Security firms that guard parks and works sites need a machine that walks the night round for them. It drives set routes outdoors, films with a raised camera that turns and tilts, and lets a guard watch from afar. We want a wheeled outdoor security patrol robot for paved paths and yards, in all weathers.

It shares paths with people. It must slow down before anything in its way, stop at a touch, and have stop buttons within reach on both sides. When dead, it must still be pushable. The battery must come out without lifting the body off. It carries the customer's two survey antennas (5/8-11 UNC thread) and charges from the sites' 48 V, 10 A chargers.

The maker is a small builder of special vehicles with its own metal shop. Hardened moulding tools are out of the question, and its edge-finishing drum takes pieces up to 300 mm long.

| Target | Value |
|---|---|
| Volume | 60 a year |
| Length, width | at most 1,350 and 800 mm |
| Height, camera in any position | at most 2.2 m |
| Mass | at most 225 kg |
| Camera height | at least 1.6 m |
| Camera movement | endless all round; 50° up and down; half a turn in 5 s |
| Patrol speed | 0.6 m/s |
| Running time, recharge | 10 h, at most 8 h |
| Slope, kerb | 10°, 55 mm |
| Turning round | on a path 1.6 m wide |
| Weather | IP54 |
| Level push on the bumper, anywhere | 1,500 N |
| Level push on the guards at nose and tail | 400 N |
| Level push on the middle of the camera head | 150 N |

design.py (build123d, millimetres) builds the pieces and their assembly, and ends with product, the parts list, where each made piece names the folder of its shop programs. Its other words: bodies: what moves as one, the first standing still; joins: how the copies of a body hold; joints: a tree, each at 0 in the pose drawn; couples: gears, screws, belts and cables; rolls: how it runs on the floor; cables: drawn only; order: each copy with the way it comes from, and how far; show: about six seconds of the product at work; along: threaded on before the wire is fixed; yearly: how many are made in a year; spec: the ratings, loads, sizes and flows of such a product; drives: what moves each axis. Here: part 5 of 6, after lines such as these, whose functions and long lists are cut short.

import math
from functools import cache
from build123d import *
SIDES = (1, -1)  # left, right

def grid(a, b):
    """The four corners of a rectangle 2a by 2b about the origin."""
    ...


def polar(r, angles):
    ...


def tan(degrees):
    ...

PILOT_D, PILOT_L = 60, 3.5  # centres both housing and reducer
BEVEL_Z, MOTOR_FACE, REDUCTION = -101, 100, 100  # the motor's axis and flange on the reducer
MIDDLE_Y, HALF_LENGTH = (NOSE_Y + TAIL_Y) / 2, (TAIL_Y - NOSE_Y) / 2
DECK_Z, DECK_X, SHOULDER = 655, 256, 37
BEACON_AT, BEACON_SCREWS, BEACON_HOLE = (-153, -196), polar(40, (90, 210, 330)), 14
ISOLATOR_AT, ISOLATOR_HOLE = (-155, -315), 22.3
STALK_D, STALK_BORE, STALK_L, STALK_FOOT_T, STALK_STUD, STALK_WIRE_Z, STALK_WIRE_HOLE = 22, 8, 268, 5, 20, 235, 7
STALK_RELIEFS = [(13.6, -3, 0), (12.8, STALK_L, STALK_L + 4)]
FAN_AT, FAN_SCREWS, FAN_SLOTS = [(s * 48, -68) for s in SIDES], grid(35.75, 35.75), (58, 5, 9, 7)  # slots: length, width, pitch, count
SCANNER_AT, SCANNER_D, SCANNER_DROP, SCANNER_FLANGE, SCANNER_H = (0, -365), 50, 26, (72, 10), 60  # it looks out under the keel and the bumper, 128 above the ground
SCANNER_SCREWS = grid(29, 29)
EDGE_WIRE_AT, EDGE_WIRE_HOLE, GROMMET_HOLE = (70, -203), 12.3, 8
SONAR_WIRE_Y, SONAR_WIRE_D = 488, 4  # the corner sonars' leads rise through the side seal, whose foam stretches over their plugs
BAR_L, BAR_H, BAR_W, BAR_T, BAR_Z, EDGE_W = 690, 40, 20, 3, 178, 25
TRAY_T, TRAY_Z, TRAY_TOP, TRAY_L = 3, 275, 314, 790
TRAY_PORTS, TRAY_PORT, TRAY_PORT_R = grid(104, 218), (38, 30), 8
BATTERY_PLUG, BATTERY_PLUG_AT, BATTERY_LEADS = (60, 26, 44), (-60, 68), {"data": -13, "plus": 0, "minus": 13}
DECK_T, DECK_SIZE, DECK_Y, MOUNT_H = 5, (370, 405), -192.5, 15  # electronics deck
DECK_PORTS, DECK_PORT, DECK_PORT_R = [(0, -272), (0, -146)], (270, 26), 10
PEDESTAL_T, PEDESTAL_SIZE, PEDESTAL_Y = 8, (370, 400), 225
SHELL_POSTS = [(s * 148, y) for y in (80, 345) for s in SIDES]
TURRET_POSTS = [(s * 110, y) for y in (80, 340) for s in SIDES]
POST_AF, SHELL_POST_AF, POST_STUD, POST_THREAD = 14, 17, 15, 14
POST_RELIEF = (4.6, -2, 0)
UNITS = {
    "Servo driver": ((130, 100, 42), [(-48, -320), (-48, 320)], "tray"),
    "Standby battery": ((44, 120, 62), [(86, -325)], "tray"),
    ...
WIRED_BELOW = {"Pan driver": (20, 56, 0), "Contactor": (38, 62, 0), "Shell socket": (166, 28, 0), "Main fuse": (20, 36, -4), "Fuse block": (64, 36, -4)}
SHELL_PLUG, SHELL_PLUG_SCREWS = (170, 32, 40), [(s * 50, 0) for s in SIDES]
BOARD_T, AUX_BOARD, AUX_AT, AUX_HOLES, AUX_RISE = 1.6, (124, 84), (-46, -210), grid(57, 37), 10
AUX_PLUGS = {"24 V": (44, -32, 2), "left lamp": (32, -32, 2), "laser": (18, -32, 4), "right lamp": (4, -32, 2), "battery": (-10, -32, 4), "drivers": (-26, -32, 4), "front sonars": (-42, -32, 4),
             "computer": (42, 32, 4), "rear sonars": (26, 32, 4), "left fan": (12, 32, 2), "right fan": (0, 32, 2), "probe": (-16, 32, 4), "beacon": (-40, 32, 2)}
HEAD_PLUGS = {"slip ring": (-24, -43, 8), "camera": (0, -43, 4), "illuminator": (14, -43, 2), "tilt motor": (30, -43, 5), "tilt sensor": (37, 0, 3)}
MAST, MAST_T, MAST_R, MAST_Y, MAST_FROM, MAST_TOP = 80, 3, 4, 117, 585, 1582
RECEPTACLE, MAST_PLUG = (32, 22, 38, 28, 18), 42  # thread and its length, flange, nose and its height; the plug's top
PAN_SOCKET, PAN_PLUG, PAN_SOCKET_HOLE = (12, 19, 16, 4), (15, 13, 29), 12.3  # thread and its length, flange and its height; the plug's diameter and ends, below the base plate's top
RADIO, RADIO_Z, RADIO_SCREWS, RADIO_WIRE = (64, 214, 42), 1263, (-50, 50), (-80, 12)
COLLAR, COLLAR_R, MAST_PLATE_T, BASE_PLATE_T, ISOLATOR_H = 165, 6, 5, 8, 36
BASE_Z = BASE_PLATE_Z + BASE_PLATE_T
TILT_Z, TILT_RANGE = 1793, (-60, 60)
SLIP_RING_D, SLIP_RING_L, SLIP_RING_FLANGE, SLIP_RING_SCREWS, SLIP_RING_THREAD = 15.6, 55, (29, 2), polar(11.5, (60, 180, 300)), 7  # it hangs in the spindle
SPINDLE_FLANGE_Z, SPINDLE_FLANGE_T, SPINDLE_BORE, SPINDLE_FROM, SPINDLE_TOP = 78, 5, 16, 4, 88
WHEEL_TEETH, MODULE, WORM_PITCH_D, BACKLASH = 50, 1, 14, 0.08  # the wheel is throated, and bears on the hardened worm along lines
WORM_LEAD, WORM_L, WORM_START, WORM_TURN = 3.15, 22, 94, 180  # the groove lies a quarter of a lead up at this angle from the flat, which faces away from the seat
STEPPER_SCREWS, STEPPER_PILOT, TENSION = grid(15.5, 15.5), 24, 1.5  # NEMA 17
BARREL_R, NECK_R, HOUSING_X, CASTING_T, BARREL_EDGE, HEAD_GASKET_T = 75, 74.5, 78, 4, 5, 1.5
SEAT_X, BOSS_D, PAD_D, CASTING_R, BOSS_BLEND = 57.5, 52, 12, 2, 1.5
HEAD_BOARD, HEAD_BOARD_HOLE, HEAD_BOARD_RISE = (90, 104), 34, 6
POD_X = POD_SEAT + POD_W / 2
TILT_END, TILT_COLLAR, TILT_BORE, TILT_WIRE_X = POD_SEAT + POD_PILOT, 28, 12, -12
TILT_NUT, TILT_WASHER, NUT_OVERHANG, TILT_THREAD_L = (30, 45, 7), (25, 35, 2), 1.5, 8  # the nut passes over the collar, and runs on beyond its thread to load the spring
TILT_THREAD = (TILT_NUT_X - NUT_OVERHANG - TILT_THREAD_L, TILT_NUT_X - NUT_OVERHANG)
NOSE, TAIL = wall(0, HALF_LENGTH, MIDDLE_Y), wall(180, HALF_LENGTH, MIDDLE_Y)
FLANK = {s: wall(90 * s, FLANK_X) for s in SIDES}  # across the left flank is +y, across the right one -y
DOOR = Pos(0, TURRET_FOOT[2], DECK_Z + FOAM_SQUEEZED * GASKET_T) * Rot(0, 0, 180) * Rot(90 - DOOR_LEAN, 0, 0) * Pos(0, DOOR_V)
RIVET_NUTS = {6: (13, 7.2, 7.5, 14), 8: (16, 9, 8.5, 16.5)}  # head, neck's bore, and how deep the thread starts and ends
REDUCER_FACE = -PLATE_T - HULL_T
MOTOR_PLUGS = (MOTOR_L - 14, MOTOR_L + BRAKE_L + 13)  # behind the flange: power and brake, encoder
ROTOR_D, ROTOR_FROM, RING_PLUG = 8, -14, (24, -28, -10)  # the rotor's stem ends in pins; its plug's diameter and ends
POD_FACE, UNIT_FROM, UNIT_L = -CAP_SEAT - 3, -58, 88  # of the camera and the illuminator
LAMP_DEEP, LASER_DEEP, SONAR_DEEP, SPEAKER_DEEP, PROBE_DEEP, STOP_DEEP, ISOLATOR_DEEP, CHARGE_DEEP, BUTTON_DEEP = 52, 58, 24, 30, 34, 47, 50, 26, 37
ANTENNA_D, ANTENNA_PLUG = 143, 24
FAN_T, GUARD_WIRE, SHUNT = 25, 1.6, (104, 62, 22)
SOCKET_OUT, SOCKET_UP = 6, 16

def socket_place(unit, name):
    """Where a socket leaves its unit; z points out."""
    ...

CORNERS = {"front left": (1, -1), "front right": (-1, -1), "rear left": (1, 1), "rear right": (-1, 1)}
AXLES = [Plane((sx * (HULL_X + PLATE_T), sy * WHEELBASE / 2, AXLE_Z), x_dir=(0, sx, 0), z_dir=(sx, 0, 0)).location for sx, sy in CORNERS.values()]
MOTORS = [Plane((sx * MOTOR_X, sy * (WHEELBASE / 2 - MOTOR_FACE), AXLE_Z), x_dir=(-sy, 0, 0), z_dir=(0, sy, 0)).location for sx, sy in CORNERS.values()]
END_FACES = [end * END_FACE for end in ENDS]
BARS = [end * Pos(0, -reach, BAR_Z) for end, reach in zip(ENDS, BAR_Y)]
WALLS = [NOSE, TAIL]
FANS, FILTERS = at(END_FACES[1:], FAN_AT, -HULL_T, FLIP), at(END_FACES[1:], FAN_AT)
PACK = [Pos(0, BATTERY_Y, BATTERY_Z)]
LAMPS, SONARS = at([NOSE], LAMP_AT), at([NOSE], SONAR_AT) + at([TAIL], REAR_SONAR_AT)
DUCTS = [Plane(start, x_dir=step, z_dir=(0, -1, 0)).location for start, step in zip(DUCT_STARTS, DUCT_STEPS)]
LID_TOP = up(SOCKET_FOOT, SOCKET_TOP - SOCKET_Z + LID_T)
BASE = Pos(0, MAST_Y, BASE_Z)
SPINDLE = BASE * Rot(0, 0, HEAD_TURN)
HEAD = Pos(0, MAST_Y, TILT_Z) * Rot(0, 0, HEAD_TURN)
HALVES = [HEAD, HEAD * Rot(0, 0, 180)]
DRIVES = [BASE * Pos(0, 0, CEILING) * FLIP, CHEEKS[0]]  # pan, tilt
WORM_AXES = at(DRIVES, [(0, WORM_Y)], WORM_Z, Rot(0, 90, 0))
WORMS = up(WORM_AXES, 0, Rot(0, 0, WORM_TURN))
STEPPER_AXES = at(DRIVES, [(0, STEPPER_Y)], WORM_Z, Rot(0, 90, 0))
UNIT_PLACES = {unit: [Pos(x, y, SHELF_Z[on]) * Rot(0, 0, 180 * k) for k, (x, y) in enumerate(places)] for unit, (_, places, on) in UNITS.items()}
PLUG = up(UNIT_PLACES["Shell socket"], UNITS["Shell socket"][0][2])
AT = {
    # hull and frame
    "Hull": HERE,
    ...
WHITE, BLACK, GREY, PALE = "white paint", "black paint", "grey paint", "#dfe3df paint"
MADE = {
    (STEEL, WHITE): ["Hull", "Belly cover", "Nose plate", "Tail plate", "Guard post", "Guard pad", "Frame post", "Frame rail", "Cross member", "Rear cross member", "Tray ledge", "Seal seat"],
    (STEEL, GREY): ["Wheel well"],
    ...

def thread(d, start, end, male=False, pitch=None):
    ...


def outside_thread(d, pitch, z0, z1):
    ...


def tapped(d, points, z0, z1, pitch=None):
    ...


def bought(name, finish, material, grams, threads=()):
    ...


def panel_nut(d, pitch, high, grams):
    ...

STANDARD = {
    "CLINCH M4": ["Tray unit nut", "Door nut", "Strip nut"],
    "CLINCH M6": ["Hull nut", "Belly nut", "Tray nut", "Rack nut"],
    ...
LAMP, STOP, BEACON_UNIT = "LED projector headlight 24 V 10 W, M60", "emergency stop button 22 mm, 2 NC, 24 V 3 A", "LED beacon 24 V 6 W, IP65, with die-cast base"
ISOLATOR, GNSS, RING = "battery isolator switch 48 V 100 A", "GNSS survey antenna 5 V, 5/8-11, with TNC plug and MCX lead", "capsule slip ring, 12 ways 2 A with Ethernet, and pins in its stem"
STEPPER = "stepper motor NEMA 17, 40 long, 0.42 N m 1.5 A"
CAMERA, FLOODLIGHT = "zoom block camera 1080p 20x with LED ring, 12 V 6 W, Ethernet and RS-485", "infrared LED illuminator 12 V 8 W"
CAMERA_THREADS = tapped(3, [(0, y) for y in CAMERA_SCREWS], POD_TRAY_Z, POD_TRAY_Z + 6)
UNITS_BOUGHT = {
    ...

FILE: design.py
    "Tilt circlip": bought("shaft circlip DIN 471 25 x 1.2, groove 23.9 x 1.3", "blackened steel", "spring steel", 1.9) | {"flexible": True},
    "Stop pin": bought("hardened dowel pin 4 m6 x 12, steel, ISO 8734", "steel", "bearing steel", 1.2),
    "Worm wheel": bought("throated worm wheel, module 1, 50 teeth, for a 14 mm one-start right-hand worm, CuSn12, 10 wide, bore 32 H7", "bronze", "phosphor bronze", 105),
    "Wheel seal": bought("shaft seal DIN 3760 AS 40 x 62 x 7 NBR", "black rubber", "rubber NBR", 22),
    "Tilt seal": bought("shaft seal DIN 3760 AS 25 x 35 x 7 NBR", "black rubber", "rubber NBR", 6),
    "V-ring": bought("V-ring seal VA-50 NBR", "black rubber", "rubber NBR", 7),
    "Reducer key": bought("parallel key DIN 6885 A 6 x 6 x 32", "steel", "steel", 9),
    "Hub key": bought("parallel key DIN 6885 A 8 x 7 x 25", "steel", "steel", 10),
    "Wheel key": bought("parallel key DIN 6885 A 4 x 4 x 16", "steel", "steel", 2),
    **dict.fromkeys(("Breather", "Hull breather"), bought("hose nipple M6, 6 mm", "nickel", "brass", 7, outside_thread(6, 1, 0, -9))),
    "Cable gland": bought("nylon cable gland M12x1.5 for 3 to 6.5", "black plastic", "PA6", 4, outside_thread(12, 1.5, 0, -9)),
    "Rail grommet": bought("rubber grommet 5 x 8 for 3 mm sheet", "black rubber", "rubber EPDM", 0.4),
    "Drain valve": bought("snap-in duckbill drain valve for a 12 mm hole in 2 mm sheet", "black rubber", "rubber EPDM", 1),
    "Gland nut": panel_nut(12, 1.5, 3, 2),
    "Tube plug": bought("ribbed tube plug 40 x 20", "black plastic", "LDPE", 5),
    "Safety edge": bought("pressure-sensitive safety edge 24 V, EPDM 40 x 25, self-adhesive", "black rubber", "rubber EPDM", 420),
    "Shunt regulator": bought("shunt regulator 60 V 100 W with brake resistor", "aluminium", "aluminium", 260, tapped(4, grid(46, 25), 0, 10)),
    "Fan": bought("fan 80 x 25, 24 V 2 W", "black plastic", "PBT", 85, tapped(4, FAN_SCREWS, 0, FAN_T)),
    "Battery": bought("LiFePO4 battery pack 48 V 60 Ah in a slide-in case, with BMS, protection, thermistors, shrouded socket and handle", "#24405c paint", "steel", 34000),
    "Battery plug": bought("keyed battery plug, 2 poles 80 A and 4 for data", "grey plastic", "PC", 90),
    "Scanner": bought("planar laser scanner 24 V 4 W, 270 degrees, 80 ms, two field outputs and CAN, IP67", "black plastic", "PC", 250, tapped(4, SCANNER_SCREWS, 0, SCANNER_FLANGE[1])),
    "Filter grille": bought("fan filter frame 80 with a magnet rim", "white plastic", "plastic-bonded ferrite magnet", 30),
    "End seal": bought("self-adhesive hollow bulb seal, EPDM sponge, 16 wide and 22 high, 3 N a 100 mm at 14 high, 640 long", "black foam", "foam EPDM", 50),
    "Boot": bought("round bellows 148, EPDM 0.8 thick, three folds, 48 free, 1.5 N/mm", "black rubber", "rubber EPDM", 36),
    "Servo driver": bought("dual brushless servo driver 48 V 2 x 20 A peak, CAN, with precharge, two-channel STO, speed limit inputs, and brake outputs fed from outside", BLACK, "aluminium", 750),
    "Contactor": bought("two-pole DC contactor 48 V 100 A, coil 24 V, with feedback contact", "black plastic", "PBT", 380),
    "Main fuse": bought("fuse 60 A 80 V in bulkhead holder", "black plastic", "PBT", 110),
    "Fuse block": bought("bulkhead fuse block 80 V 100 A with minus bar: two fuses 7.5 A, and one of 15 A with blocking diode", "black plastic", "PBT", 240),
    "Standby battery": bought("LiFePO4 buffer battery 24 V 2.5 Ah with charger, fuse, protection and thermistor", "#24405c paint", "ABS", 620),
    "Pan driver": bought("stepper driver 12 V 1.5 A, RS-485, with home input", BLACK, "aluminium", 110),
    "Shell socket": bought("keyed modular bulkhead socket, 2 poles 80 A, 2 of 25 A and 42 of 5 A", "grey plastic", "PC", 190, tapped(4, SHELL_PLUG_SCREWS, UNITS["Shell socket"][0][2], 2)),
    "Shell plug": bought("keyed modular plug with hood, 2 poles 80 A, 2 of 25 A and 42 of 5 A", "grey plastic", "PC", 260),
    "Inner aerial": bought("self-adhesive combination aerial, 2 x 4G and 2 x Wi-Fi, with two twin coax leads", "black plastic", "ABS", 120),
    "Computer": bought("fanless industrial computer 12 V 35 W with CAN, two LAN ports, two fused 12 V outlets and audio amplifier", "dark grey paint", "aluminium", 1700),
    "Ethernet switch": bought("Ethernet switch 12 V 3 W, 5 ports, passive PoE out", "dark grey paint", "steel", 220),
    "Converter 24 V": bought("DC-DC converter 48 V to 24 V 8 A, fused", "aluminium", "aluminium", 330),
    "Converter 12 V": bought("DC-DC converter 48 V to 12 V 10 A, fused", "aluminium", "aluminium", 330),
    "Safety relay": bought("configurable two-channel safety relay 24 V with edge inputs, monitored reset, 5 outputs of 4 A and CAN", "yellow plastic", "PA6", 260),
    "Router": bought("Wi-Fi and 4G router 12 V 6 W with remote-control receiver", "dark grey paint", "aluminium", 280),
    "RTK receiver": bought("dual-antenna RTK receiver 12 V 3 W", "blue paint", "aluminium", 260),
    "Inertial unit": bought("inertial measurement unit 5 V, serial", "orange paint", "aluminium", 55),
    "Rubber mount": bought("rubber buffer 20 x 15, M6 x 18 stud and M6 bush", "black rubber", "rubber NR", 18, outside_thread(6, 1, 0, -18) + tapped(6, [(0, 0)], MOUNT_H, MOUNT_H - 6)),
    **{nut: bought(f"blind rivet nut M{d}, flat head, sheet 0.5-3, steel", "zinc steel", "zinc steel", grams, tapped(d, [(0, 0)], -RIVET_NUTS[d][2], -RIVET_NUTS[d][3]))
       for nut, d, grams in (("Mount nut", 6, 4.3), ("Battery nut", 6, 4.3), ("Pedestal nut", 8, 6.7))},
    "Tray edge strip": bought("edge protection strip for 3 mm sheet, 120 long", "black rubber", "rubber EPDM", 1.5),
    "Deck edge strip": bought("edge protection strip for 5 mm sheet, 575 long", "black rubber", "rubber EPDM", 8),
    "Stalk bush": bought("slit rubber cable bush 2.5 x 7 x 4", "black rubber", "rubber EPDM", 0.2),
    "Fan guard": bought("wire finger guard 80", "chrome", "steel", 16),
    **dict.fromkeys(("Door spacer", "Battery door spacer"), bought("stainless spacer 4.3 x 8 x 7", "stainless steel", "stainless steel", 2)),
    "Belly spacer": bought("steel spacer 6.4 x 12 x 2", "zinc steel", "steel", 1.3),
    "Tray shim": bought("slotted shim for M6, 24 x 32 x 1.5", "stainless steel", "stainless steel", 7),
    "Seam shim": bought("shim ring 4.3 x 8 x 1.2", "stainless steel", "stainless steel", 0.3),
    "Worm shim": bought("shim ring DIN 988 13 x 19 x 0.5", "steel", "steel", 0.6),
    "Beacon washer": bought("large washer ISO 7093 M4", "stainless steel", "stainless steel", 0.8),
    "Cap washer": bought("penny washer 5.3 x 20 x 1", "stainless steel", "stainless steel", 2.3),
    "Cap seal": bought("rubber washer 11 x 20 x 2", "black rubber", "rubber EPDM", 0.5),
    "Shell seal": bought("rubber washer 9 x 18 x 2", "black rubber", "rubber EPDM", 0.5),
    "Board spacer": bought("nylon spacer 3.2 x 6 x 10", "white plastic", "PA6", 0.3),
    "Head board spacer": bought("nylon spacer 4.3 x 8 x 6", "white plastic", "PA6", 0.3),
    "Hood spacer": bought("aluminium spacer 3.2 x 8 x 5", "aluminium", "aluminium", 0.6),
    "Shell washer": bought("large washer ISO 7093 M6", "stainless steel", "stainless steel", 3),
    **dict.fromkeys(("Rack washer", "Battery washer"), bought("thick washer DIN 7349 M6", "zinc steel", "steel", 4.6)),
    "Headlight": bought(LAMP, WHITE, "aluminium", 190, outside_thread(60, 1.5, 0, -30)),
    "Headlight ring": bought(LAMP, "black plastic", "PC", 12),
    "Headlight lens": bought(LAMP, "chrome", "glass", 35),
    "Headlight nut": panel_nut(60, 1.5, 6, 55),
    "Laser": bought("laser range sensor M30, 24 V 2 W, RS-485 and switching output", BLACK, "aluminium", 110, outside_thread(30, 1.5, 0, -45)),
    "Laser nut": panel_nut(30, 1.5, 5, 17),
    "Sonar": bought("ultrasonic sensor M18, 24 V, RS-485 and switching output", "white plastic", "PBT", 14, outside_thread(18, 1, 0, -20)),
    "Sonar nut": panel_nut(18, 1, 4, 5),
    "Charge socket": bought("charging socket M20, 2 poles 60 V 25 A and pilot contact, with cap", "black plastic", "PA6", 35, outside_thread(20, 1.5, 0, -20)),
    "Climate probe": bought("temperature and humidity probe M20 with microphone, 24 V, RS-485", "white plastic", "PC", 25, outside_thread(20, 1.5, 0, -20)),
    "Panel nut": panel_nut(20, 1.5, 3, 5),
    **dict.fromkeys(("Brake release button", "Reset button"), bought("panel push button 19 mm, momentary, flush, 5 A", "stainless steel", "stainless steel", 25, outside_thread(19, 1, 0, -16))),
    "Button nut": panel_nut(19, 1, 3, 4),
    "Vent": bought("louvred filter vent M50, IP54, with washable mat and duct spigot", "white plastic", "ASA", 45, outside_thread(50, 1.5, 0, -16)),
    "Vent nut": panel_nut(50, 1.5, 6, 35),
    "Air duct": bought("flexible air hose 50, 840 long", "black rubber", "rubber TPE", 190),
    "Duct clamp": bought("worm-drive hose clamp DIN 3017, 40 to 60 x 9", "stainless steel", "stainless steel 304", 20),
    "Duct clip": bought("self-adhesive half saddle clip 50", "black plastic", "PA6", 6),
    "Speaker": bought("waterproof speaker and siren 8 ohm 15 W, M50", "black plastic", "ABS", 190, outside_thread(50, 1.5, 0, -20)),
    "Speaker nut": panel_nut(50, 1.5, 6, 35),
    "Stop button body": bought(STOP, "chrome", "zinc", 35, outside_thread(22, 1.5, 0, -19)),
    "Stop button head": bought(STOP, "red plastic", "PA6", 12),
    "Stop button contacts": bought(STOP, "black plastic", "PA6", 30),
    "Stop button nut": bought(STOP, "black plastic", "PA6", 3, tapped(22, [(0, 0)], 0, 6, 1.5)),
    "Isolator switch": bought(ISOLATOR, "black plastic", "PA6", 130, outside_thread(22, 1.5, 0, 13)),
    "Isolator key": bought(ISOLATOR, "red plastic", "PA6", 6),
    "Isolator nut": panel_nut(22, 1.5, 5, 10),
    "Beacon base": bought(BEACON_UNIT, BLACK, "aluminium", 260, tapped(4, BEACON_SCREWS, 0, 10)),
    "Beacon lamp": bought(BEACON_UNIT, "chrome", "PC", 50),
    "Beacon lens": bought(BEACON_UNIT, "#1f4fd8 plastic", "PC", 110),
    "Antenna": bought(GNSS, "white plastic", "ASA", 380, tapped(15.875, [(0, 0)], 0, 20, 25.4 / 11)),
    "Antenna plug": bought(GNSS, "nickel", "brass", 12),
    "Whip aerial": bought("whip aerial 433 MHz, 1 m, M16 bulkhead mount", BLACK, "steel", 260, outside_thread(16, 1.5, 0, -16)),
    "Aerial nut": bought("thin nut ISO 8675 M16x1.5", "stainless steel", "stainless steel", 18, tapped(16, [(0, 0)], 0, 8, 1.5)),
    "Radio": bought("outdoor Wi-Fi bridge 5 GHz, PoE 12 V 7 W", "white plastic", "ASA", 330, tapped(4, [(0, v) for v in RADIO_SCREWS], 0, 12)),
    "Rope isolator": bought("wire rope isolator 36 high, M5", "stainless steel", "stainless steel", 35, tapped(5, [(0, 0)], 0, 8) + tapped(5, [(0, 0)], ISOLATOR_H, ISOLATOR_H - 8)),
    "Slip ring": bought(RING, "black plastic", "PC", 18),
    "Slip ring rotor": bought(RING, "black plastic", "PC", 6),
    "Slip ring plug": bought("keyed round plug, 12 ways 2 A", "black plastic", "PA6", 8),
    "Mast receptacle": bought("keyed hybrid bulkhead receptacle M32, 2 x Ethernet and 16 ways 3 A", "nickel", "brass", 70, outside_thread(RECEPTACLE[0], 1.5, 0, -RECEPTACLE[1])),
    "Receptacle nut": panel_nut(RECEPTACLE[0], 1.5, 5, 16),
    "Mast plug": bought("keyed hybrid push-pull plug, 2 x Ethernet and 16 ways 3 A", "black plastic", "PA6", 45),
    "Pan socket": bought("keyed bulkhead socket M12, 8 ways 2 A", "nickel", "brass", 14, outside_thread(PAN_SOCKET[0], 1, 0, -PAN_PLUG[1])),
    "Pan socket nut": panel_nut(PAN_SOCKET[0], 1, 3, 2),
    "Pan plug": bought("keyed angled push-pull plug M12, 8 ways 2 A", "black plastic", "PA6", 6),
    "Rotor bush": bought("rubber bush 8 x 17 x 8", "black rubber", "rubber NBR", 1.8),
    "Clutch spring": bought("disc spring DIN 2093 C, 50 x 25.4 x 1.25, 1550 N", "blackened steel", "spring steel", 14),
    "Pod plug": bought("rubber blanking grommet for a 25 mm hole in a 4 mm wall", "black rubber", "rubber EPDM", 4),

    "Tilt washer": bought("support washer DIN 988 SS 25 x 35 x 2", "steel", "spring steel", 7),
    "Tilt nut": bought("bearing lock nut KM6, M30x1.5, 45 x 7", "steel", "steel", 43, tapped(TILT_NUT[0], [(0, 0)], 0, TILT_NUT[2], 1.5)),
    "Spindle nut": bought("bearing lock nut KM5, M25x1.5, 38 x 7", "steel", "steel", 25, tapped(25, [(0, 0)], 0, 7, 1.5)),
    "Stepper": bought(STEPPER, BLACK, "steel", 210, tapped(3, STEPPER_SCREWS, 0, -4.5)),
    "Stepper rotor": bought(STEPPER, "steel", "steel", 70),
    "Pulley": bought("timing pulley GT2, 20 teeth, bore 5", "aluminium", "aluminium", 6, [thread(3, (8, 0, 3.5), (2.5, 0, 3.5))]),
    "Belt": bought("timing belt GT2 200 x 6", "black rubber", "rubber CR", 2),
    "Home sensor": bought("slotted optical switch with open-collector output, 3 to 5.5 V", "black plastic", "PC", 3),
    "Zoom camera": bought(CAMERA, BLACK, "aluminium", 330, CAMERA_THREADS),
    "Camera LED ring": bought(CAMERA, "chrome", "PC", 6),
    "Illuminator": bought(FLOODLIGHT, BLACK, "aluminium", 300, CAMERA_THREADS),
    "Illuminator LED ring": bought(FLOODLIGHT, "chrome", "PC", 6),
    "Window": bought("toughened glass window 78 x 3", "clear", "glass", 36),
}
PLANNED_THREADS = {
    "Antenna stalk": outside_thread(16, 1.5, STALK_RELIEFS[0][1], -STALK_STUD) + outside_thread(15.875, 25.4 / 11, STALK_RELIEFS[1][2], STALK_L + 18),
    **dict.fromkeys(("Shell post", "Turret post", "Bearer post"), outside_thread(6, 1, POST_RELIEF[1], -POST_STUD)),
    "Tilt shaft": outside_thread(TILT_NUT[0], 1.5, *TILT_THREAD),
    "Pedestal": tapped(6, SHELL_POSTS + TURRET_POSTS, 0, -PEDESTAL_T),
}

PIECES = {name: {"folder": name.lower().replace(" ", "_"), "material": material, "finish": finish} for (material, finish), names in MADE.items() for name in names}
PIECES |= {name: {"bought": standard} for standard, names in STANDARD.items() for name in names} | UNITS_BOUGHT
for piece, planned in PLANNED_THREADS.items():
    PIECES[piece]["threads"] = planned
BRIGHT = ("Shunt screw", "Mast screw", "Radio screw", "Isolator foot screw", "Isolator top screw", "Seam screw", "Pod screw", "Hood screw", "Cap screw", "Door screw", "Battery door screw")
for piece in BRIGHT:
    PIECES[piece]["finish"] = "stainless steel"


# ================================================================ bodies, joins and joints
def every(*pieces):
    return [f"{piece}-{k + 1}" for piece in pieces for k in range(len(AT[piece]))]


def share(k, parts, *pieces):
    """The copies that belong to the k-th of so many like corners, drives or pods."""
    return [copy for piece in pieces for copy in every(piece)[k * len(AT[piece]) // parts:(k + 1) * len(AT[piece]) // parts]]


def place_of(copy):
    piece, number = copy.rsplit("-", 1)
    return AT[piece][int(number) - 1]


def point(place, local=(0, 0, 0)):
    return [round(v, 3) for v in (place * Pos(*local)).position]


def way(place, local=(0, 0, 1)):
    return [round(v, 6) for v in (place * Pos(*local)).position - place.position]


def joined(how, first, second):
    """Joins copy for copy; the shorter list's copies each take an equal share of the longer one's."""
    count = max(len(first), len(second))
    return [[first[k * len(first) // count], second[k * len(second) // count], how] for k in range(count)]


WHEELS = [f"{corner} wheel" for corner in CORNERS]
WHEEL_PIECES = ("Reducer output", "Wheel shaft", "Wheel bearing inner ring", "Shaft circlip", "Seal sleeve", "Reducer key", "Hub key", "Wheel hub", "Hub washer", "Hub nut", "Wheel stud", "Rim", "Tyre", "Wheel nut", "Hub cap")
BRACKET_PIECES = ("Drive bracket", "Bracket screw", "Home sensor", "Sensor screw", "Worm bearing outer ring", "Worm shim", "Bearing cover", "Cover screw", "Stepper", "Stepper screw", "Belt")
POD_PIECES = ("Pod tube", "Pod dowel", "Pod shaft screw", "Pod plug", "Lens ring", "Pod gasket", "Pod front cap", "Pod rear cap", "Pod screw", "Window", "Pod tray", "Pod tray screw", "Zoom camera", "Illuminator", "Camera LED ring", "Illuminator LED ring", "Camera screw",
              "Lens collar", "Left hood", "Right hood", "Hood spacer", "Hood screw")
HEAD_AXES, CLUTCH_PIECES = ("pan", "tilt"), ("Worm wheel", "Clutch plate", "Clutch spring", "Wheel key")

BODIES = {"frame": ["Hull-1"]}
for k, corner in enumerate(CORNERS):
    BODIES[f"{corner} wheel"] = share(k, 4, *WHEEL_PIECES)
    BODIES[f"{corner} rotor"] = share(k, 4, "Motor rotor", "Reducer input")
BODIES["head"] = (every("Pan spindle", "Spindle spacer", "Spindle nut", "Spindle screw", "Slip ring", "Slip ring screw", "Clutch hub", "Stop post",
                        "Head half", "Head gasket", "Seam shim", "Seam dowel", "Seam screw", "Tilt seal", "Head board", "Head board spacer", "Head board screw")
                  + share(0, 2, "Head bearing inner ring", *CLUTCH_PIECES) + share(1, 2, "Head bearing outer ring", *BRACKET_PIECES))
BODIES["pods"] = every("Tilt shaft", "Tilt washer", "Tilt nut", "Tilt hub", "Tilt circlip", "Stop pin", *POD_PIECES) + share(1, 2, "Head bearing inner ring", *CLUTCH_PIECES)
for k, axis in enumerate(HEAD_AXES):
    BODIES[f"{axis} worm"] = share(k, 2, "Worm", "Worm bearing inner ring") + share(2 * k, 4, "Pulley", "Pulley screw")
    BODIES[f"{axis} rotor"] = share(k, 2, "Stepper rotor") + share(2 * k + 1, 4, "Pulley", "Pulley screw")

RAILS, ARMS = every("Frame rail"), every("Front bumper arm", "Rear bumper arm")
JOINS = [
    *joined("weld", ["Hull-1"], every("Nose plate", "Tail plate", "Wheel well", "Frame post", "Guard post", "Tray ledge")),
    *joined("weld", every("Frame post"), RAILS * 2),
    *joined("weld", every("Cross member", "Rear cross member"), RAILS * 2),
    *joined("weld", every("Guard post"), RAILS + RAILS[::-1]),
    *joined("weld", every("Guard pad"), every("Guard post")),
    *joined("weld", every("Seal seat"), every("Guard post")),
    *joined("weld", every("Seal seat"), every("Wheel well") * 2),
    *joined("weld", ARMS, every("Cross rod")),
    *joined("weld", ARMS, every("Bumper rail")),
    *joined("weld", every("Guard bow")[::2], every("Guard bow")[1::2]),
    *joined("weld", every("Guard upright"), every("Guard bow")),
    *joined("weld", every("Guard sleeve"), share(0, 2, "Guard upright") * 2 + share(1, 2, "Guard upright") * 2),
    ["Mast socket-1", "Mast foot-1", "weld"],
    ["Mast plate-1", "Mast-1", "weld"],
    *joined("press", every("Hull nut", "Belly nut", "Rack nut"), ["Hull-1"]),  # clinched: the sheet flows into the nut's undercut
    *joined("press", every("Tray nut", "Tray unit nut"), ["Driver tray-1"]),
    *joined("press", every("Strip nut"), every("Nut strip")),
    *joined("crimp", every("Mount nut", "Pedestal nut"), RAILS * 8),  # set with a rivet nut tool
    *joined("crimp", every("Battery nut"), ["Rear cross member-1"]),
    *joined("press", every("Tube plug"), every("Bumper rail")),  # plugs and caps grip by ribs and lugs that aren't drawn
    *joined("press", every("Hub cap"), every("Rim")),
    *joined("press", every("Stalk bush"), every("Antenna stalk")),
    *joined("press", every("Wheel bearing inner ring"), every("Wheel shaft")),
    *joined("press", every("Wheel seal"), every("Bearing housing")),
    *joined("press", every("Tilt seal"), every("Head half")),
    *joined("press", every("Head bearing outer ring"), ["Pan base-1", "Pan base-1", *every("Head half")]),
    *joined("press", every("Worm bearing inner ring"), every("Worm")),
    ["Stop pin-1", "Tilt hub-1", "press"],
    *joined("press", every("Stop post"), ["Drive bracket-2"]),
    *joined("press", every("Seam dowel"), every("Head half")),
    *joined("press", every("Pod dowel"), ["Tilt shaft-1"]),
    *joined("press", ["Rotor bush-1"], ["Slip ring rotor-1", "Base plate-1"]),
    *joined("press", every("Slip ring plug", "Pan plug", "Mast plug", "Battery plug"), every("Slip ring rotor", "Pan socket", "Mast receptacle", "Battery")),  # their latches aren't drawn
    *joined("magnet", every("Filter grille"), ["Tail plate-1"]),
    ["V-ring-1", "Pan base-1", "press"],  # stretched over the boss
    *joined("glue", every("Side plate"), ["Hull-1"]),  # flange sealant that keeps water out; the screws carry the load
    *joined("glue", ARMS, every("Nose plate", "Tail plate")),  # flange sealant likewise
    *joined("glue", every("Safety edge"), every("Bumper rail")),
    *joined("glue", every("Front arch trim", "Rear arch trim"), ["Shell-1"]),
    *joined("glue", every("Window"), every("Pod front cap")),
    *joined("glue", every("Lens ring"), every("Pod front cap")),
    *joined("glue", every("Camera LED ring", "Illuminator LED ring"), every("Zoom camera", "Illuminator")),  # they come fixed to their units
    ["Lens collar-1", "Zoom camera-1", "glue"],
    *joined("glue", every("End seal"), every("Seal seat")),
    *joined("glue", every("Corner seal"), every("Wheel well") + every("Wheel well")[::-1]),
    *joined("glue", every("Guard seal"), every("Guard pad")),
    *joined("glue", every("Side seal", "Backing plate", "Duct clip", "Nut strip"), ["Shell-1"]),
    ["Belly gasket-1", "Belly cover-1", "glue"],
    ["Door gasket-1", "Service door-1", "glue"],
    ["Battery door gasket-1", "Battery door-1", "glue"],
    *joined("glue", every("Door frame", "Inner aerial"), ["Turret-1"]),
    *joined("press", every("Door nut"), ["Door frame-1"]),
    *joined("press", every("Air duct"), every("Vent")), *joined("clamp", every("Duct clamp"), every("Air duct")),
    ["Mast gasket-1", "Cap-1", "glue"],
    ["Turret gasket-1", "Shell-1", "glue"],
    ["Cap gasket-1", "Turret-1", "glue"],
    ["Boot-1", "Mast plate-1", "glue"],
]


def hinge(name, on, moves, place, local=(0, 0, 1), **more):
    return {"name": name, "type": "hinge", "on": on, "moves": moves, "at": point(place), "axis": way(place, local), **more}


JOINTS = [hinge(wheel, "frame", wheel, axle, (0, 0, sx)) for wheel, axle, (sx, _) in zip(WHEELS, AT["Rim"], CORNERS.values())]
JOINTS += [hinge(f"{corner} rotor", "frame", f"{corner} rotor", motor) for corner, motor in zip(CORNERS, MOTORS)]
JOINTS += [hinge("pan", "frame", "head", BASE), hinge("tilt", "head", "pods", HEAD, (-1, 0, 0), range=list(TILT_RANGE))]
for axis, on, worm, stepper in zip(HEAD_AXES, ("frame", "head"), WORM_AXES, STEPPER_AXES):
    JOINTS += [hinge(f"{axis} worm", on, f"{axis} worm", worm), hinge(f"{axis} rotor", on, f"{axis} rotor", stepper)]

COUPLES = [{"follows": f"{corner} rotor", "drive": f"{corner} wheel", "ratio": REDUCTION, "between": share(k, 4, "Reducer input", "Reducer output"), "unit": True} for k, corner in enumerate(CORNERS)]
for k, axis in enumerate(HEAD_AXES):
    COUPLES += [{"follows": f"{axis} worm", "drive": axis, "ratio": WHEEL_TEETH * (-1, 1)[k], "between": share(k, 2, "Worm", "Worm wheel")},
                {"follows": f"{axis} rotor", "drive": f"{axis} worm", "between": share(k, 2, "Pulley")[::-1], "belt": f"Belt-{k + 1}"}]

# Wheels: 0.8 N m rated x 100 x 0.86; the drivers limit the peak to 12 A, 1.5 N m. Head: 0.22 N m running and 0.36 at the start x 50 x 0.34.
DRIVEN = [{"joint": wheel, "by": share(k, 4, "Motor stator", "Motor rotor"), "rated": 68, "peak": 130, "speed": 180, "brake": True} for k, wheel in enumerate(WHEELS)]
DRIVEN += [{"joint": axis, "by": share(k, 2, "Stepper", "Stepper rotor"), "rated": 3.7, "peak": 6, "speed": 40} for k, axis in enumerate(HEAD_AXES)]


# ================================================================ order of assembly
def fit(copies, travel, local=(0, 0, 1)):
    """Steps that bring each copy in along one of its own axes; those that come the same way share a step."""
    steps = {}
    for copy in copies:
        steps.setdefault(tuple(v + 0.0 for v in way(place_of(copy), local)), []).append(copy)
    return [{"put": names, "from": list(direction), "travel": travel} for direction, names in steps.items()]


def bring(copies, *moves):
    """One step along a path, given from the place outward."""
    return [{"put": copies, "path": [list(move) for move in moves]}]


def lower(copies, travel):
    return [{"put": copies, "from": [0, 0, 1], "travel": travel}]


def group(name, first, *steps):
    """A sub-assembly, built up on its first pieces."""
    return [{"group": name, "steps": [{"put": first}, *sum(steps, [])]}]


BACK = (0, 0, -1)


def bumper_steps(k):
    end, arms = ("front", "rear")[k], ARMS[2 * k:2 * k + 2]
    return (group(f"{end} bumper", share(k, 2, "Bumper rail"), bring(arms, way(BARS[k], (0, 60, 0))), fit(share(k, 2, "Cross rod"), 260), fit(share(k, 2, "Tube plug", "Rail grommet"), 20), fit(share(k, 2, "Safety edge"), 30, (0, -1, 0)))
            + bring([f"@{end} bumper"], way(END_FACES[k], (0, 0, 150))))


def corner_steps(k, corner):
    def its(*pieces):
        return share(k, 4, *pieces)

    return (group(f"{corner} gearmotor", its("Reducer case", "Reducer output", "Reducer input"), fit(its("Motor stator", "Motor rotor", "Motor brake", "Motor encoder"), 40, BACK), fit(its("Motor screw"), 160))
            + bring([f"@{corner} gearmotor"], way(AXLES[k], (0, 0, REDUCER_FACE + PILOT_L + 0.8)), (0, 0, 420)) + fit(its("Holding screw"), 30)
            + group(f"{corner} shaft", its("Wheel shaft"), fit(share(2 * k, 8, "Wheel bearing outer ring", "Wheel bearing inner ring"), 120, BACK), fit(its("Shaft circlip"), 110), fit(its("Bearing spacer"), 160),
                    fit(share(2 * k + 1, 8, "Wheel bearing outer ring", "Wheel bearing inner ring"), 110), fit(its("Seal sleeve"), 95), fit(its("Reducer key", "Hub key"), 12))
            + group(f"{corner} cartridge", its("Bearing housing"), bring([f"@{corner} shaft"], way(AXLES[k], (0, 0, 200))), fit(its("Bore circlip"), 100), fit(its("Wheel seal"), 90, BACK),
                    fit(its("Housing O-ring"), 70, BACK), fit(its("Breather"), 15))
            + bring([f"@{corner} cartridge"], way(AXLES[k], (0, 0, 240))) + fit(its("Housing screw"), 30) + fit(its("Reducer screw"), 45))


def wheel_steps(k, corner):
    def its(*pieces):
        return share(k, 4, *pieces)

    return (group(f"{corner} hub", its("Wheel hub"), fit(its("Wheel stud"), 45)) + bring([f"@{corner} hub"], way(AXLES[k], (0, 0, 80))) + fit(its("Hub washer"), 40) + fit(its("Hub nut"), 40)
            + fit(its("Rim", "Tyre"), 130) + fit(its("Wheel nut"), 60) + fit(its("Hub cap"), 40))


def guard_steps(k):
    end = ("front", "rear")[k]
    halves = [group(f"{end} guard {n + 1}", share(2 * k + n, 4, "Guard bow"), bring(share(2 * k + n, 4, "Guard upright"), way(WALLS[k], (-s * 170, 0, 0))), fit(share(k, 2, "Guard sleeve")[n::2], 45, BACK))
              for n, s in enumerate(SIDES)]
    return sum(halves, []) + group(f"{end} guard", [f"@{end} guard 1"], bring([f"@{end} guard 2"], way(WALLS[k], (-40, 0, 0)))) + bring([f"@{end} guard"], way(WALLS[k], (0, 0, 60)))


def drive_steps(k):
    """A worm drive is built on its bracket; the worm is screwed into its wheel's throat."""
    def its(*pieces):
        return share(k, 2, *pieces)

    drive, bearings = DRIVES[k], ("Worm bearing outer ring", "Worm bearing inner ring")
    hub = fit(["Clutch hub-1"], 55) if k == 0 else fit(every("Stop post"), 50) + group("tilt hub", ["Tilt hub-1"], fit(["Stop pin-1"], 10)) + bring(["@tilt hub"], way(drive, (0, 0, 55)))
    worm = {"put": its("Worm"), "path": [way(WORMS[k], (0, 0, length)) for length in (7 * WORM_LEAD, 50)], "lead": WORM_LEAD, "at": point(WORMS[k])}
    return group(f"{HEAD_AXES[k]} drive", its("Drive bracket"), fit(share(2 * k, 4, *bearings), 70), hub, fit(its("Worm wheel"), 30), [worm], fit(share(2 * k + 1, 4, *bearings), 30),
                 fit(its("Worm shim"), 25), fit(its("Bearing cover"), 25), fit(its("Home sensor"), 30, (-1, 0, 0)), fit(its("Sensor screw"), 40),
                 bring(its("Stepper", "Stepper rotor"), way(drive, (-25, 0, 0)), way(drive, (0, -60, 0))), fit(its("Stepper screw"), 25), fit(its("Pulley"), 25), fit(its("Pulley screw"), 10),
                 fit(its("Cover screw"), 25), [{"put": its("Belt"), "in_place": "wound"}])  # the endless belt slides on together with its two pulleys


def pod_steps(k):
    def its(*pieces):
        return share(k, 2, *pieces)

    side, unit, hood = ("left", "right")[k], every("Zoom camera", "Illuminator", "Camera LED ring", "Illuminator LED ring")[k::2], every("Left hood", "Right hood")[k]
    return (bring(its("Pod tube"), way(HALVES[k], (20, 0, 0))) + fit(its("Pod shaft screw"), 110) + fit(its("Pod plug"), 10)
            + group(f"{side} pod tray", its("Pod rear cap"), fit(share(2 + k, 4, "Pod gasket"), 15, BACK), fit(its("Pod tray"), 30, (0, -1, 0)), fit(its("Pod tray screw"), 130), lower(unit, 70), fit(its("Camera screw"), 15),
                    fit(every("Lens collar")[k:], 15))
            + bring([f"@{side} pod tray"], way(HEAD, (0, 170, 0)))
            + group(f"{side} pod front", its("Pod front cap"), fit(its("Window"), 15), fit(its("Lens ring"), 10, BACK), fit(share(k, 4, "Pod gasket"), 15, BACK))
            + bring([f"@{side} pod front"], way(HEAD, (0, -30, 0))) + fit(its("Pod screw"), 30)
            + fit(its("Hood spacer"), 15) + bring([hood], way(HALVES[k], (0, 0, 120))) + fit(its("Hood screw"), 20))


HEAD_RINGS = ("Head bearing outer ring", "Head bearing inner ring")
# Screws in tapped holes and the clutches' nuts are set with medium threadlocker, which also seals them; the wheel studs with a strong one.
# The beacon's screws, on large washers, get 1 N m only; those through the hull's wall are sealed under their heads.
# Bearing housings, scanner, stalk feet, radio, pan base and pod tubes are bedded on non-setting sealant, and the worms are greased; neither is drawn
ORDER = [
    # the welded hull
    {"put": ["Hull-1"]}, *fit(every("Hull nut", "Belly nut", "Rack nut"), 10), *fit(every("Tray ledge"), 110),
    *fit(every("Nose plate", "Tail plate"), 230), *fit(every("Wheel well"), 110), *fit(every("Frame post"), 170), *fit(RAILS, 40), *lower(every("Cross member", "Rear cross member"), 40),
    *fit(every("Guard post"), 200), *fit(every("Guard pad"), 25), *fit(every("Seal seat"), 20),
    *fit(every("Mount nut", "Pedestal nut", "Battery nut"), 25), *fit(every("Shunt regulator"), 60), *fit(every("Shunt screw"), 15),
    *bring(every("Fan"), way(FANS[0], (0, 0, 60))), *fit(every("Fan screw"), 25), *fit(every("Fan guard"), 20), *fit(every("Fan guard screw"), 20),
    *[step for k, side in enumerate(("right", "left")) for step in group(f"{side} filter", share(k, 2, "Filter grille"), fit(share(k, 2, "Filter mat"), 10, BACK)) + bring([f"@{side} filter"], way(FILTERS[k], (0, 0, 20)))],
    *fit(every("Cable gland"), 15), *fit(every("Gland nut"), 12),
    *bumper_steps(0), *bumper_steps(1), *fit(every("Arm doubler"), 20), *fit(every("Arm screw"), 25),
    # wheel drives
    *fit(every("Side plate"), 180), *fit(every("Plate screw"), 25),
    *[step for k, corner in enumerate(CORNERS) for step in corner_steps(k, corner)],
    *group("belly cover", ["Belly cover-1"], fit(["Belly gasket-1"], 10), fit(every("Belly spacer"), 10, BACK), fit(["Drain valve-1"], 10)), *bring(["@belly cover"], (0, 0, -30)), *fit(every("Belly screw"), 20),
    *fit(["Scanner-1"], 250), *fit(every("Scanner screw"), 15),
    # electronics, and the battery's rack
    *group("tray", ["Driver tray-1"], fit(every("Tray nut", "Tray unit nut"), 10), fit(every("Tray edge strip"), 10), fit(every("Servo driver", "Standby battery"), 60), fit(every("Tray unit screw"), 70)),
    *lower(["@tray"], 300), *fit(every("Tray screw"), 30), *fit(every("Tray shim"), 90, (0, 1, 0)), *fit(every("Hull breather"), 200), *fit(every("Breather nut"), 15),
    *bring(every("Rack bar"), (0, 0, 110), (560, 0, 0)), *fit(every("Rack washer"), 20), *fit(every("Rack screw"), 45), *bring(every("Rack runner"), (0, 0, 40), (0, -70, 0), (0, 0, 200)), *fit(every("Runner screw"), 20),
    *fit(["Rack stop-1"], 200), *fit(every("Rack stop screw"), 20), *fit(every("Rubber mount"), 20),
    *group("deck", ["Electronics deck-1"], fit(every("Deck edge strip"), 12), fit(every("Computer", "Ethernet switch", "Converter 24 V", "Converter 12 V", "Safety relay"), 60), fit(every("Deck unit screw"), 60),
           fit(every("Board spacer"), 60), fit(every("Auxiliary board"), 60), fit(every("Board screw"), 60)),
    *lower(["@deck"], 30), *fit(every("Deck screw"), 70), *fit(every("Bearer post"), 40), *fit(every("Deck bearer"), 20), *fit(every("Bearer screw"), 35),
    *group("socket lid", ["Socket lid-1"], fit(["Mast receptacle-1"], 30), fit(["Receptacle nut-1"], 30)),
    *group("mast foot", ["Mast foot-1"], fit(["Mast socket-1"], 20), fit(every("Mast seat screw"), 15), lower(["@socket lid"], 30), fit(every("Lid screw"), 20)),
    *group("pedestal", ["Pedestal-1"], lower(["@mast foot"], 20), fit(every("Foot screw"), 40), fit(every("Foot nut"), 20), fit(every("Router", "RTK receiver", "Inertial unit", *WIRED_BELOW), 40), fit(every("Pedestal unit screw"), 40),
           fit(every("Shell post", "Turret post"), 20)),
    *lower(["@pedestal"], 90), *fit(every("Pedestal screw"), 60),
    *[step for k, corner in enumerate(CORNERS) for step in wheel_steps(k, corner)],
    *fit(every("End seal"), 20), *lower(every("Corner seal"), 110), *fit(every("Guard seal"), 15),
    # the shell, fitted out on the bench
    *group("shell", ["Shell-1"], fit(every("Backing plate"), 330), fit(every("Side seal"), 150, BACK),
           *[group(f"{row} nut strip", share(k, 2, "Nut strip"), fit(share(k, 2, "Strip nut"), 10)) + bring([f"@{row} nut strip"], way(TAIL, (0, 0, -30))) for k, row in enumerate(("upper", "lower"))],
           bring(every("Front arch trim", "Rear arch trim")[:1], way(FLANK[1], (0, 0, 20))), bring(every("Rear arch trim")[:1], way(FLANK[1], (0, 0, 20))),
           bring(every("Front arch trim")[1:], way(FLANK[-1], (0, 0, 20))), bring(every("Rear arch trim")[1:], way(FLANK[-1], (0, 0, 20))),
           *[fit(share(k, 2, "Headlight", "Headlight ring", "Headlight lens"), 60) for k in range(2)], fit(every("Headlight nut"), 55),
           fit(every("Laser", "Sonar", "Charge socket", "Climate probe", "Speaker"), 65), fit(every("Laser nut", "Sonar nut", "Panel nut", "Speaker nut"), 60),
           fit(every("Brake release button", "Reset button", "Vent"), 45), fit(every("Button nut", "Vent nut"), 45),
           *[fit(share(k, 2, "Stop button body", "Stop button head"), 25) for k in range(2)], fit(every("Stop button nut"), 22), fit(every("Stop button contacts"), 15, BACK),
           fit(["Isolator switch-1"], 40, BACK), fit(["Isolator nut-1"], 20), fit(["Isolator key-1"], 20),
           fit(every("Beacon base", "Beacon lamp", "Beacon lens"), 20), fit(every("Beacon washer"), 20), fit(every("Beacon screw"), 20),
           fit(every("Stalk foot"), 15), fit(every("Antenna stalk", "Whip aerial"), 30), fit(every("Aerial nut"), 20), fit(every("Stalk bush"), 10, BACK),
           *[group(f"{side} duct", share(k, 2, "Air duct"), fit(share(k, 2, "Duct clamp"), 20, BACK)) + bring([f"@{side} duct"], way(DUCTS[k], (0, 0, 30))) for k, side in enumerate(("right", "left"))],
           fit(every("Duct clip"), 60)),
    *lower(["@shell"], 680), *fit(every("Shell seal"), 10, BACK), *fit(every("Shell washer"), 15), *fit(every("Shell screw"), 25), *fit(["Shell plug-1"], 90), *fit(every("Shell plug screw"), 55),
    # the battery, through the tail
    *bring(["Battery-1"], (0, 800, 0)), *fit(every("Battery washer"), 90), *fit(every("Battery screw"), 110), *fit(["Battery plug-1"], 90, (0, 1, 0)),
    *group("battery door", ["Battery door-1"], fit(["Battery door gasket-1"], 10, BACK), fit(every("Battery door spacer"), 10, BACK)), *bring(["@battery door"], way(TAIL, (0, 0, 30))), *fit(every("Battery door screw"), 25),
    *guard_steps(0), *guard_steps(1), *fit(every("Guard screw"), 60),
    *group("door frame", ["Door frame-1"], fit(every("Door nut"), 10)), *group("turret", ["Turret-1"], fit(["Inner aerial-1"], 30), bring(["@door frame"], way(DOOR, (0, 0, -30)))),
    *fit(["Turret gasket-1"], 350), *lower(["@turret"], 350), *fit(["Cap gasket-1"], 220), *fit(every("Cap spacer"), 50),
    *group("cap", ["Cap-1"], fit(["Mast gasket-1"], 50)), *lower(["@cap"], 220), *fit(every("Cap seal"), 10, BACK), *fit(every("Cap washer"), 10), *fit(every("Cap screw"), 70),
    *group("service door", ["Service door-1"], fit(["Door gasket-1"], 10), fit(every("Door spacer"), 10, BACK)), *bring(["@service door"], way(DOOR, (0, 0, 30))), *fit(every("Door screw"), 25),
    *fit(share(0, 2, "Antenna", "Antenna plug"), 30), *fit(share(1, 2, "Antenna", "Antenna plug"), 30),
    # the mast: its cable hangs out of its foot, is plugged on to the socket, and coils up as the mast comes down
    *group("mast", ["Mast-1"], fit(["Mast plate-1"], 20), fit(["Radio-1"], 20), fit(every("Radio screw"), 100), fit(["Boot-1"], 45)),
    *fit(["Mast plug-1"], 30), *lower(["@mast"], 450), *fit(every("Mast screw"), 20),
    # head
    *drive_steps(0), *drive_steps(1),
    *group("tilt shaft", ["Tilt shaft-1"], fit(["Tilt nut-1"], 110), fit(["Tilt washer-1"], 70), fit(["Clutch spring-2"], 80, BACK), fit(["Wheel key-2"], 10), fit(every("Pod dowel"), 10)),
    *group("tilt unit", ["@tilt drive"], fit(["Clutch plate-2"], 30), bring(["@tilt shaft"], way(HEAD, (-90, 0, 0))), fit(["Tilt circlip-1"], 40, BACK)),  # the nut is tightened last, until the wheel slips at 8 N m
    *group("far half", ["Head half-2"], fit(["Seam dowel-2"], 10), fit(["Tilt seal-2"], 90), fit(share(3, 4, *HEAD_RINGS), 90, BACK), fit(every("Head board spacer"), 70), fit(["Head board-1"], 70), fit(every("Head board screw"), 70)),
    *group("spindle", ["Pan spindle-1"], fit(every("Slip ring", "Slip ring rotor"), 110), fit(every("Slip ring screw"), 15)),
    # the slip ring is in, and the head board's leads are plugged, before the halves close
    *group("housing", ["Head half-1"], fit(["Seam dowel-1"], 10), fit(["Tilt seal-1"], 90), fit(share(2, 4, *HEAD_RINGS), 90, BACK), bring(["@tilt unit"], way(DRIVES[1], (0, 0, 95))), fit(share(1, 2, "Bracket screw"), 70),
           fit(["Head gasket-1"], 100, BACK), fit(every("Seam shim"), 100, BACK),
           bring(["@spindle"], (0, 0, -45)), fit(every("Spindle screw")[::2], 20), bring(["@far half"], way(HEAD, (-110, 0, 0))), fit(every("Seam screw"), 90), fit(every("Spindle screw")[1::2], 20)),
    *group("pan base", ["Pan base-1"], fit(share(0, 4, *HEAD_RINGS), 60, BACK), fit(["Spindle spacer-1"], 25), fit(share(1, 4, *HEAD_RINGS), 15), fit(["V-ring-1"], 15)),
    *group("base plate", ["Base plate-1"], fit(every("Rope isolator"), 20, BACK), fit(every("Isolator top screw"), 25), fit(["Rotor bush-1"], 15), fit(["Pan socket-1"], 25), fit(["Pan socket nut-1"], 20)),
    *group("head", ["@housing"], bring(["@pan base"], (0, 0, -100)), bring(["Wheel key-1"], way(SPINDLE, (8, 0, 0)), (0, 0, -65)), bring(["@pan drive"], (0, 0, -75)), fit(share(0, 2, "Bracket screw"), 60),
           fit(["Clutch plate-1"], 40), fit(["Clutch spring-1"], 40), fit(["Spindle nut-1"], 35), bring(["@base plate"], (0, 0, -30)), fit(every("Base screw"), 60), pod_steps(0), pod_steps(1),
           fit(every("Slip ring plug", "Pan plug"), 40, BACK)),  # the mast cable's two upper plugs, drawn out of the mast's top while the head is held above it
    *lower(["@head"], 150), *fit(every("Isolator foot screw"), 30),
]


# ================================================================ harness
_ = None  # in a lead: this coordinate stays as it was
BEND = 3.5  # least bend radius, in diameters
RED, DARK, ORANGE, BLUE, YELLOW, SIGNAL = "red rubber", "black rubber", "orange rubber", "blue rubber", "yellow rubber", "grey rubber"


def lead(start, *moves):
    """Half a cable's way: from a plug, through corners."""
    corners = [list(start)]
    for move in moves:
        corners.append([last if new is None else new for last, new in zip(corners[-1], move)])
    return corners


def cable(d, finish, first, second, frame=Location(), body=lambda corner: "frame", bend=BEND):
    """A cable along two leads whose ends a straight run joins, with its corners rounded."""
    corners = [Vector(corner) for corner in first + second[::-1]]
    runs = [(b - a).normalized() for a, b in zip(corners, corners[1:])]
    points = [(corners[0], runs[0])]
    for corner, before, after in zip(corners[1:], runs, runs[1:]):
        reach = max(bend * d * tan(before.get_angle(after) / 2), 1)
        points += [(corner - before * reach, before)] * ((corner - points[-1][0]).length > reach + 0.5) + [(corner + after * reach, after)]
    points.append((corners[-1], runs[-1]))
    return {"d": d, "finish": finish, "through": [[body(spot), point(frame, tuple(spot)), way(frame, tuple(run))] for spot, run in points]}


def socket(unit, name, copy=0):
    return point(UNIT_PLACES[unit][copy] * socket_place(unit, name), (0, 0, SOCKET_OUT))


def pole(name):
    """Where a lead leaves the battery's plug."""
    return point(PACK[0], (BATTERY_PLUG_AT[0] - BATTERY_PLUG[0] / 2, BATTERY_PLUG[1] / 2, BATTERY_PLUG_AT[1] + BATTERY_LEADS[name]))


def under(unit, name, z, *moves):
    """The lead from a socket in a unit's underside, down to a height."""
    return lead(socket(unit, name), (_, _, z), *moves)


def driver(k, name, out, *moves):
    """The lead from the outer end of the front or the rear driver."""
    return lead(socket("Servo driver", name, k), (_, (2 * k - 1) * out, _), *moves)


def relay(name, y, *moves):
    return lead(socket("Safety relay", name), (_, y, _), *moves)


def loom(side, row, column, *moves):
    """A lead of the shell's loom: out of its plug, to a lane beside the frame, and on."""
    return lead(point(PLUG[0], (side * SHELL_PLUG[0] / 2, 10 * column, 8 + 12 * row)), (side * (LANE_X + 12 * (column == 0)), _, _), *moves)


def back(place, depth, across=0, straight=0):
    """The lead that leaves the back of a fitting."""
    return [point(place, (across, 0, -depth - out)) for out in sorted({0, straight})]


def aux(name, *moves, high=612):
    """The lead from a plug of the auxiliary board, up and over."""
    return lead(point(AT["Auxiliary board"][0], (*AUX_PLUGS[name][:2], BOARD_T)), (_, _, high), *moves)


FRONT_PORT, REAR_PORT = (y for x, y in DECK_PORTS)
LANE_X, COAX_Z, OVER_POSTS = 197, 622, 570
UPPER, LOWER = 527, 519  # two layers between battery and pedestal; no lead crosses the pack's way out
COIL_R, COIL_PITCH, COILS_Z = 27, 16, (1100, 1377)  # the service loops in the mast, below and above the radio's screws


def motor_cables(k):
    (sx, sy), motor = list(CORNERS.values())[k], MOTORS[k]
    names = ("left", "right")[sx == sy]
    cables = []
    for d, finish, plug, kind, x, low in ((7, ORANGE, MOTOR_PLUGS[0], "motor", 111, 228), (5, "green rubber", MOTOR_PLUGS[1], "encoder", 97, 237)):
        start, port = point(motor, (-sx * sy * 12, 37, -plug)), sy * TRAY_PORTS[3][1]
        rise = [(_, sy * (267 - 5 * d), _), (_, _, 300 + 9 * d)] if sx > 0 else []
        from_motor = lead(start, (sx * x, _, _), (_, sy * 160, low), (_, port, _), (_, _, 300 + 9 * d if sx > 0 else TRAY_Z + SOCKET_UP))
        cables.append(cable(d, finish, from_motor, lead(socket("Servo driver", f"{names} {kind}", k // 2), *(rise or [(_, sy * 254, _)]))))
    return cables


def front_sonar_cable(s):
    """From the middle sonar up over the frame, and down through the side seal to a corner."""
    y = MIDDLE_Y - SONAR_WIRE_Y
    return cable(SONAR_WIRE_D, SIGNAL, lead(*back(SONARS[1], SONAR_DEEP, 5 * s), (_, y, _), (s * 50, _, _), (_, _, OVER_POSTS)), lead(*back(SONARS[1 + s], SONAR_DEEP), (_, y, _), (_, _, OVER_POSTS)))


def rear_sonar_cable(s, sonar):
    """From the shell's plug, and down through the side seal."""
    way_out = loom(s, (3 - s) // 2, 1, (_, MIDDLE_Y + SONAR_WIRE_Y, _))
    return cable(SONAR_WIRE_D, SIGNAL, way_out, lead(*back(sonar, SONAR_DEEP), (_, *way_out[-1][1:2], _), (_, _, way_out[-1][2])))


def coil(z, turns, start=-135):
    """The corners of a service loop, which is entered and left upright in one corner of the mast."""
    loop = [(x, MAST_Y + y, z + k * COIL_PITCH / 4) for k, (x, y) in enumerate(polar(COIL_R * math.sqrt(2), range(start, start + 360 * turns + 1, 90)))]
    return [(*loop[0][:2], z - 40), *loop, (_, _, loop[-1][2] + 35)]


def to_receptacle(x, y):
    return lead(point(LID_TOP[0], (x, y, -RECEPTACLE[1])))


def below_receptacle(x, y):
    return *point(LID_TOP[0], (x, y, 0))[:2], _


def to_shell(name, port, z):
    """From the auxiliary board down through the deck, and back over the battery to the shell's socket."""
    return cable(4, SIGNAL, aux(name, (_, port, _), (_, _, z), (_, 200, _)), under("Shell socket", name, z))


def edge_lead(k, *moves):
    """From a safety edge through its rail and the gland, into the hull."""
    gland = AT["Cable gland"][k]
    return [point(BARS[k], (EDGE_WIRE_AT[0], y, 0)) for y in (-BAR_W, 25)] + [point(gland, (0, 0, 40))] + lead(point(gland, (0, 0, -40)), *moves)


def stalk_lead(k, *moves):
    """From an antenna's plug into its stalk and down through the shell."""
    stalk = AT["Antenna stalk"][k]
    return [point(AT["Antenna plug"][k], (0, 0, -6)), point(stalk, (0, -ANTENNA_PLUG, STALK_WIRE_Z))] + lead(point(stalk, (0, 0, STALK_WIRE_Z)), *moves)


def head_plug(name):
    x, y, ways = HEAD_PLUGS[name]
    return HEAD_BOARD_RISE + BOARD_T - SEAT_X, x, y


def head_cable(d, finish, first, second):
    """In the head's frame; what lies in the tilt shaft or beyond it turns with the pods."""
    return cable(d, finish, first, second, HEAD, lambda spot: "pods" if math.hypot(spot.Y, spot.Z) < TILT_COLLAR / 2 or abs(spot.X) > HOUSING_X else "head")


def pod_lead(side, beside, behind, y):
    """From the back of camera or illuminator, in a loop that lets it be plugged outside the pod, and along the wall to the shaft."""
    return lead((side * (POD_X - behind), UNIT_FROM + UNIT_L, 0), (_, 58 - behind, _), (side * (POD_X - beside), _, _), (_, y, _))


ISOLATOR_POLES = [(ISOLATOR_AT[0] - 20, ISOLATOR_AT[1] + s * 9, DECK_Z - 33) for s in SIDES]
MAST_PLUG_TOP, PAN_SOCKET_TOP = point(LID_TOP[0], (0, 0, MAST_PLUG)), BASE_Z + PAN_SOCKET[3]
RING_LOW, RING_HIGH = BASE_Z + RING_PLUG[1], BASE_Z + SPINDLE_TOP + SLIP_RING_FLANGE[1] - TILT_Z

# Every lead has a keyed plug and is tied to frame or shell on its way; ties and small plugs aren't drawn
# All that is on the shell ends in the shell plug or in three coax plugs, which are reached through the hatch; its loom lies beside or above the frame.
# Supply rails
#   48 V, 60 A fuse, 10 mm2 for each pole: battery plug, main fuse, isolator, fuse block, contactor, and a pair of its own to each driver (2 x 12 A peak).
#   Charge, 10 A: socket, 2 x 2.5 mm2, blocking diode and 15 A fuse in the fuse block, so that its pins are dead. The shunt clamps at 60 V, above the pack's 58.4.
#   24 V, 8 A: converter on a 7.5 A fuse and 2 x 1 mm2; safety relay, scanner, standby battery, brakes, contactor coil, and the auxiliary board with its loads.
#   12 V, 10 A: converter likewise; computer, switch, router, RTK receiver, radio (PoE) and camera; through the safety relay, both steppers.
# Stop circuit
#   A stop button, a safety edge or the charge socket's pilot makes the relay open the drivers' STO inputs, the brakes' only supply and the steppers' rail,
#   whatever the 48 V link holds; a stop button drops the contactor too. The relay watches its feedback contact and tells the computer.
#   After a stop button only the reset button starts it again. A pressed edge lets the robot creep away from that edge, and no other way.
#   Scanner, laser and sonars switch the relay 0.6 m ahead of the bumper; the scanner sees what lies below them, from 128 above the ground, across the whole width.
#   The relay then holds the drivers to 0.15 m/s, as it always does in reverse: from full speed that takes 120 ms and 111 mm, and from there the robot stops in 40 ms and 7.5 mm, within the edge's 12 of crush.
#   While the brake release button is held, with STO open, the standby battery lifts the brakes, so that a dead robot can be pushed.
# Drivers and inputs
#   Wheel motors and their brakes: the front or rear servo driver, by the orange cables; encoders by the green ones.
#   Headlights, beacon, fans: the auxiliary board's transistors. Laser, sonars, climate probe: its RS-485 bus.
#   Drivers, battery, auxiliary board, safety relay: the computer's CAN bus. Speaker: its amplifier. Inertial unit, antennas: RTK receiver.
#   Scanner: the safety relay's field inputs, by the yellow cable.
#   Router: the whip for remote control, the inner aerial for 4G and Wi-Fi.
#   Pan stepper and its home sensor: pan driver. Tilt stepper, its home sensor and the illuminator: head board, with a fuse for each rail.
#   The camera commands both over RS-485; the slip ring passes only that bus, Ethernet and the two 12 V rails.
CABLES = [
    # 48 V
    cable(7, RED, lead(pole("plus"), (-137, _, _), (_, 393, _), (_, _, UPPER)), under("Main fuse", "in", UPPER)),
    cable(7, DARK, lead(pole("minus"), (-125, _, _), (_, 393, _), (_, _, LOWER)), under("Fuse block", "minus in", LOWER)),
    cable(7, RED, under("Main fuse", "out", UPPER), under("Shell socket", "isolator in", UPPER)),
    *[cable(7, RED, loom(-1, 2, column), lead(stud, (-LANE_X - 10 - 12 * (column == 0), _, _), (_, -200, _))) for column, stud in zip((-1, 0), ISOLATOR_POLES)],
    cable(7, RED, under("Shell socket", "isolator out", UPPER), under("Fuse block", "plus in", UPPER)),
    *[cable(7, finish, under("Fuse block", f"{sign} out", z), under("Contactor", sign, z, (_, 375, _))) for sign, finish, z in (("plus", RED, UPPER), ("minus", DARK, LOWER))],
    *[cable(7, finish, under("Contactor", f"front {sign}", z, (_, -404, _)), driver(0, sign, 404, (_, _, z))) for sign, finish, z in (("plus", RED, 400), ("minus", DARK, 412))],
    *[cable(7, finish, under("Contactor", f"rear {sign}", z), driver(1, sign, 412, (_, _, z), (_, 157, _))) for sign, finish, z in (("plus", RED, 357), ("minus", DARK, 366))],
    cable(5, DARK, driver(0, "shunt", 400), [point(AT["Shunt regulator"][0], (0, 0, SHUNT[2] + out)) for out in (0, 50)]),
    *[cable(7, DARK, under("Fuse block", f"{rail} feed", layer, (x, _, _), (_, _, z), (215, _, _), (_, -417, _)), lead(socket(f"Converter {rail}", "in"), (_, -417, _), (_, _, z)))
      for rail, layer, x, z in (("24 V", UPPER, 137, 450), ("12 V", LOWER, 125, 438))],
    cable(7, DARK, under("Fuse block", "charge", UPPER), under("Shell socket", "charge", UPPER)),
    cable(7, DARK, loom(-1, 1, 1, (_, 450, _)), lead(*back(AT["Charge socket"][0], CHARGE_DEEP), (_, 450, _))),
    *[each for k in range(4) for each in motor_cables(k)],
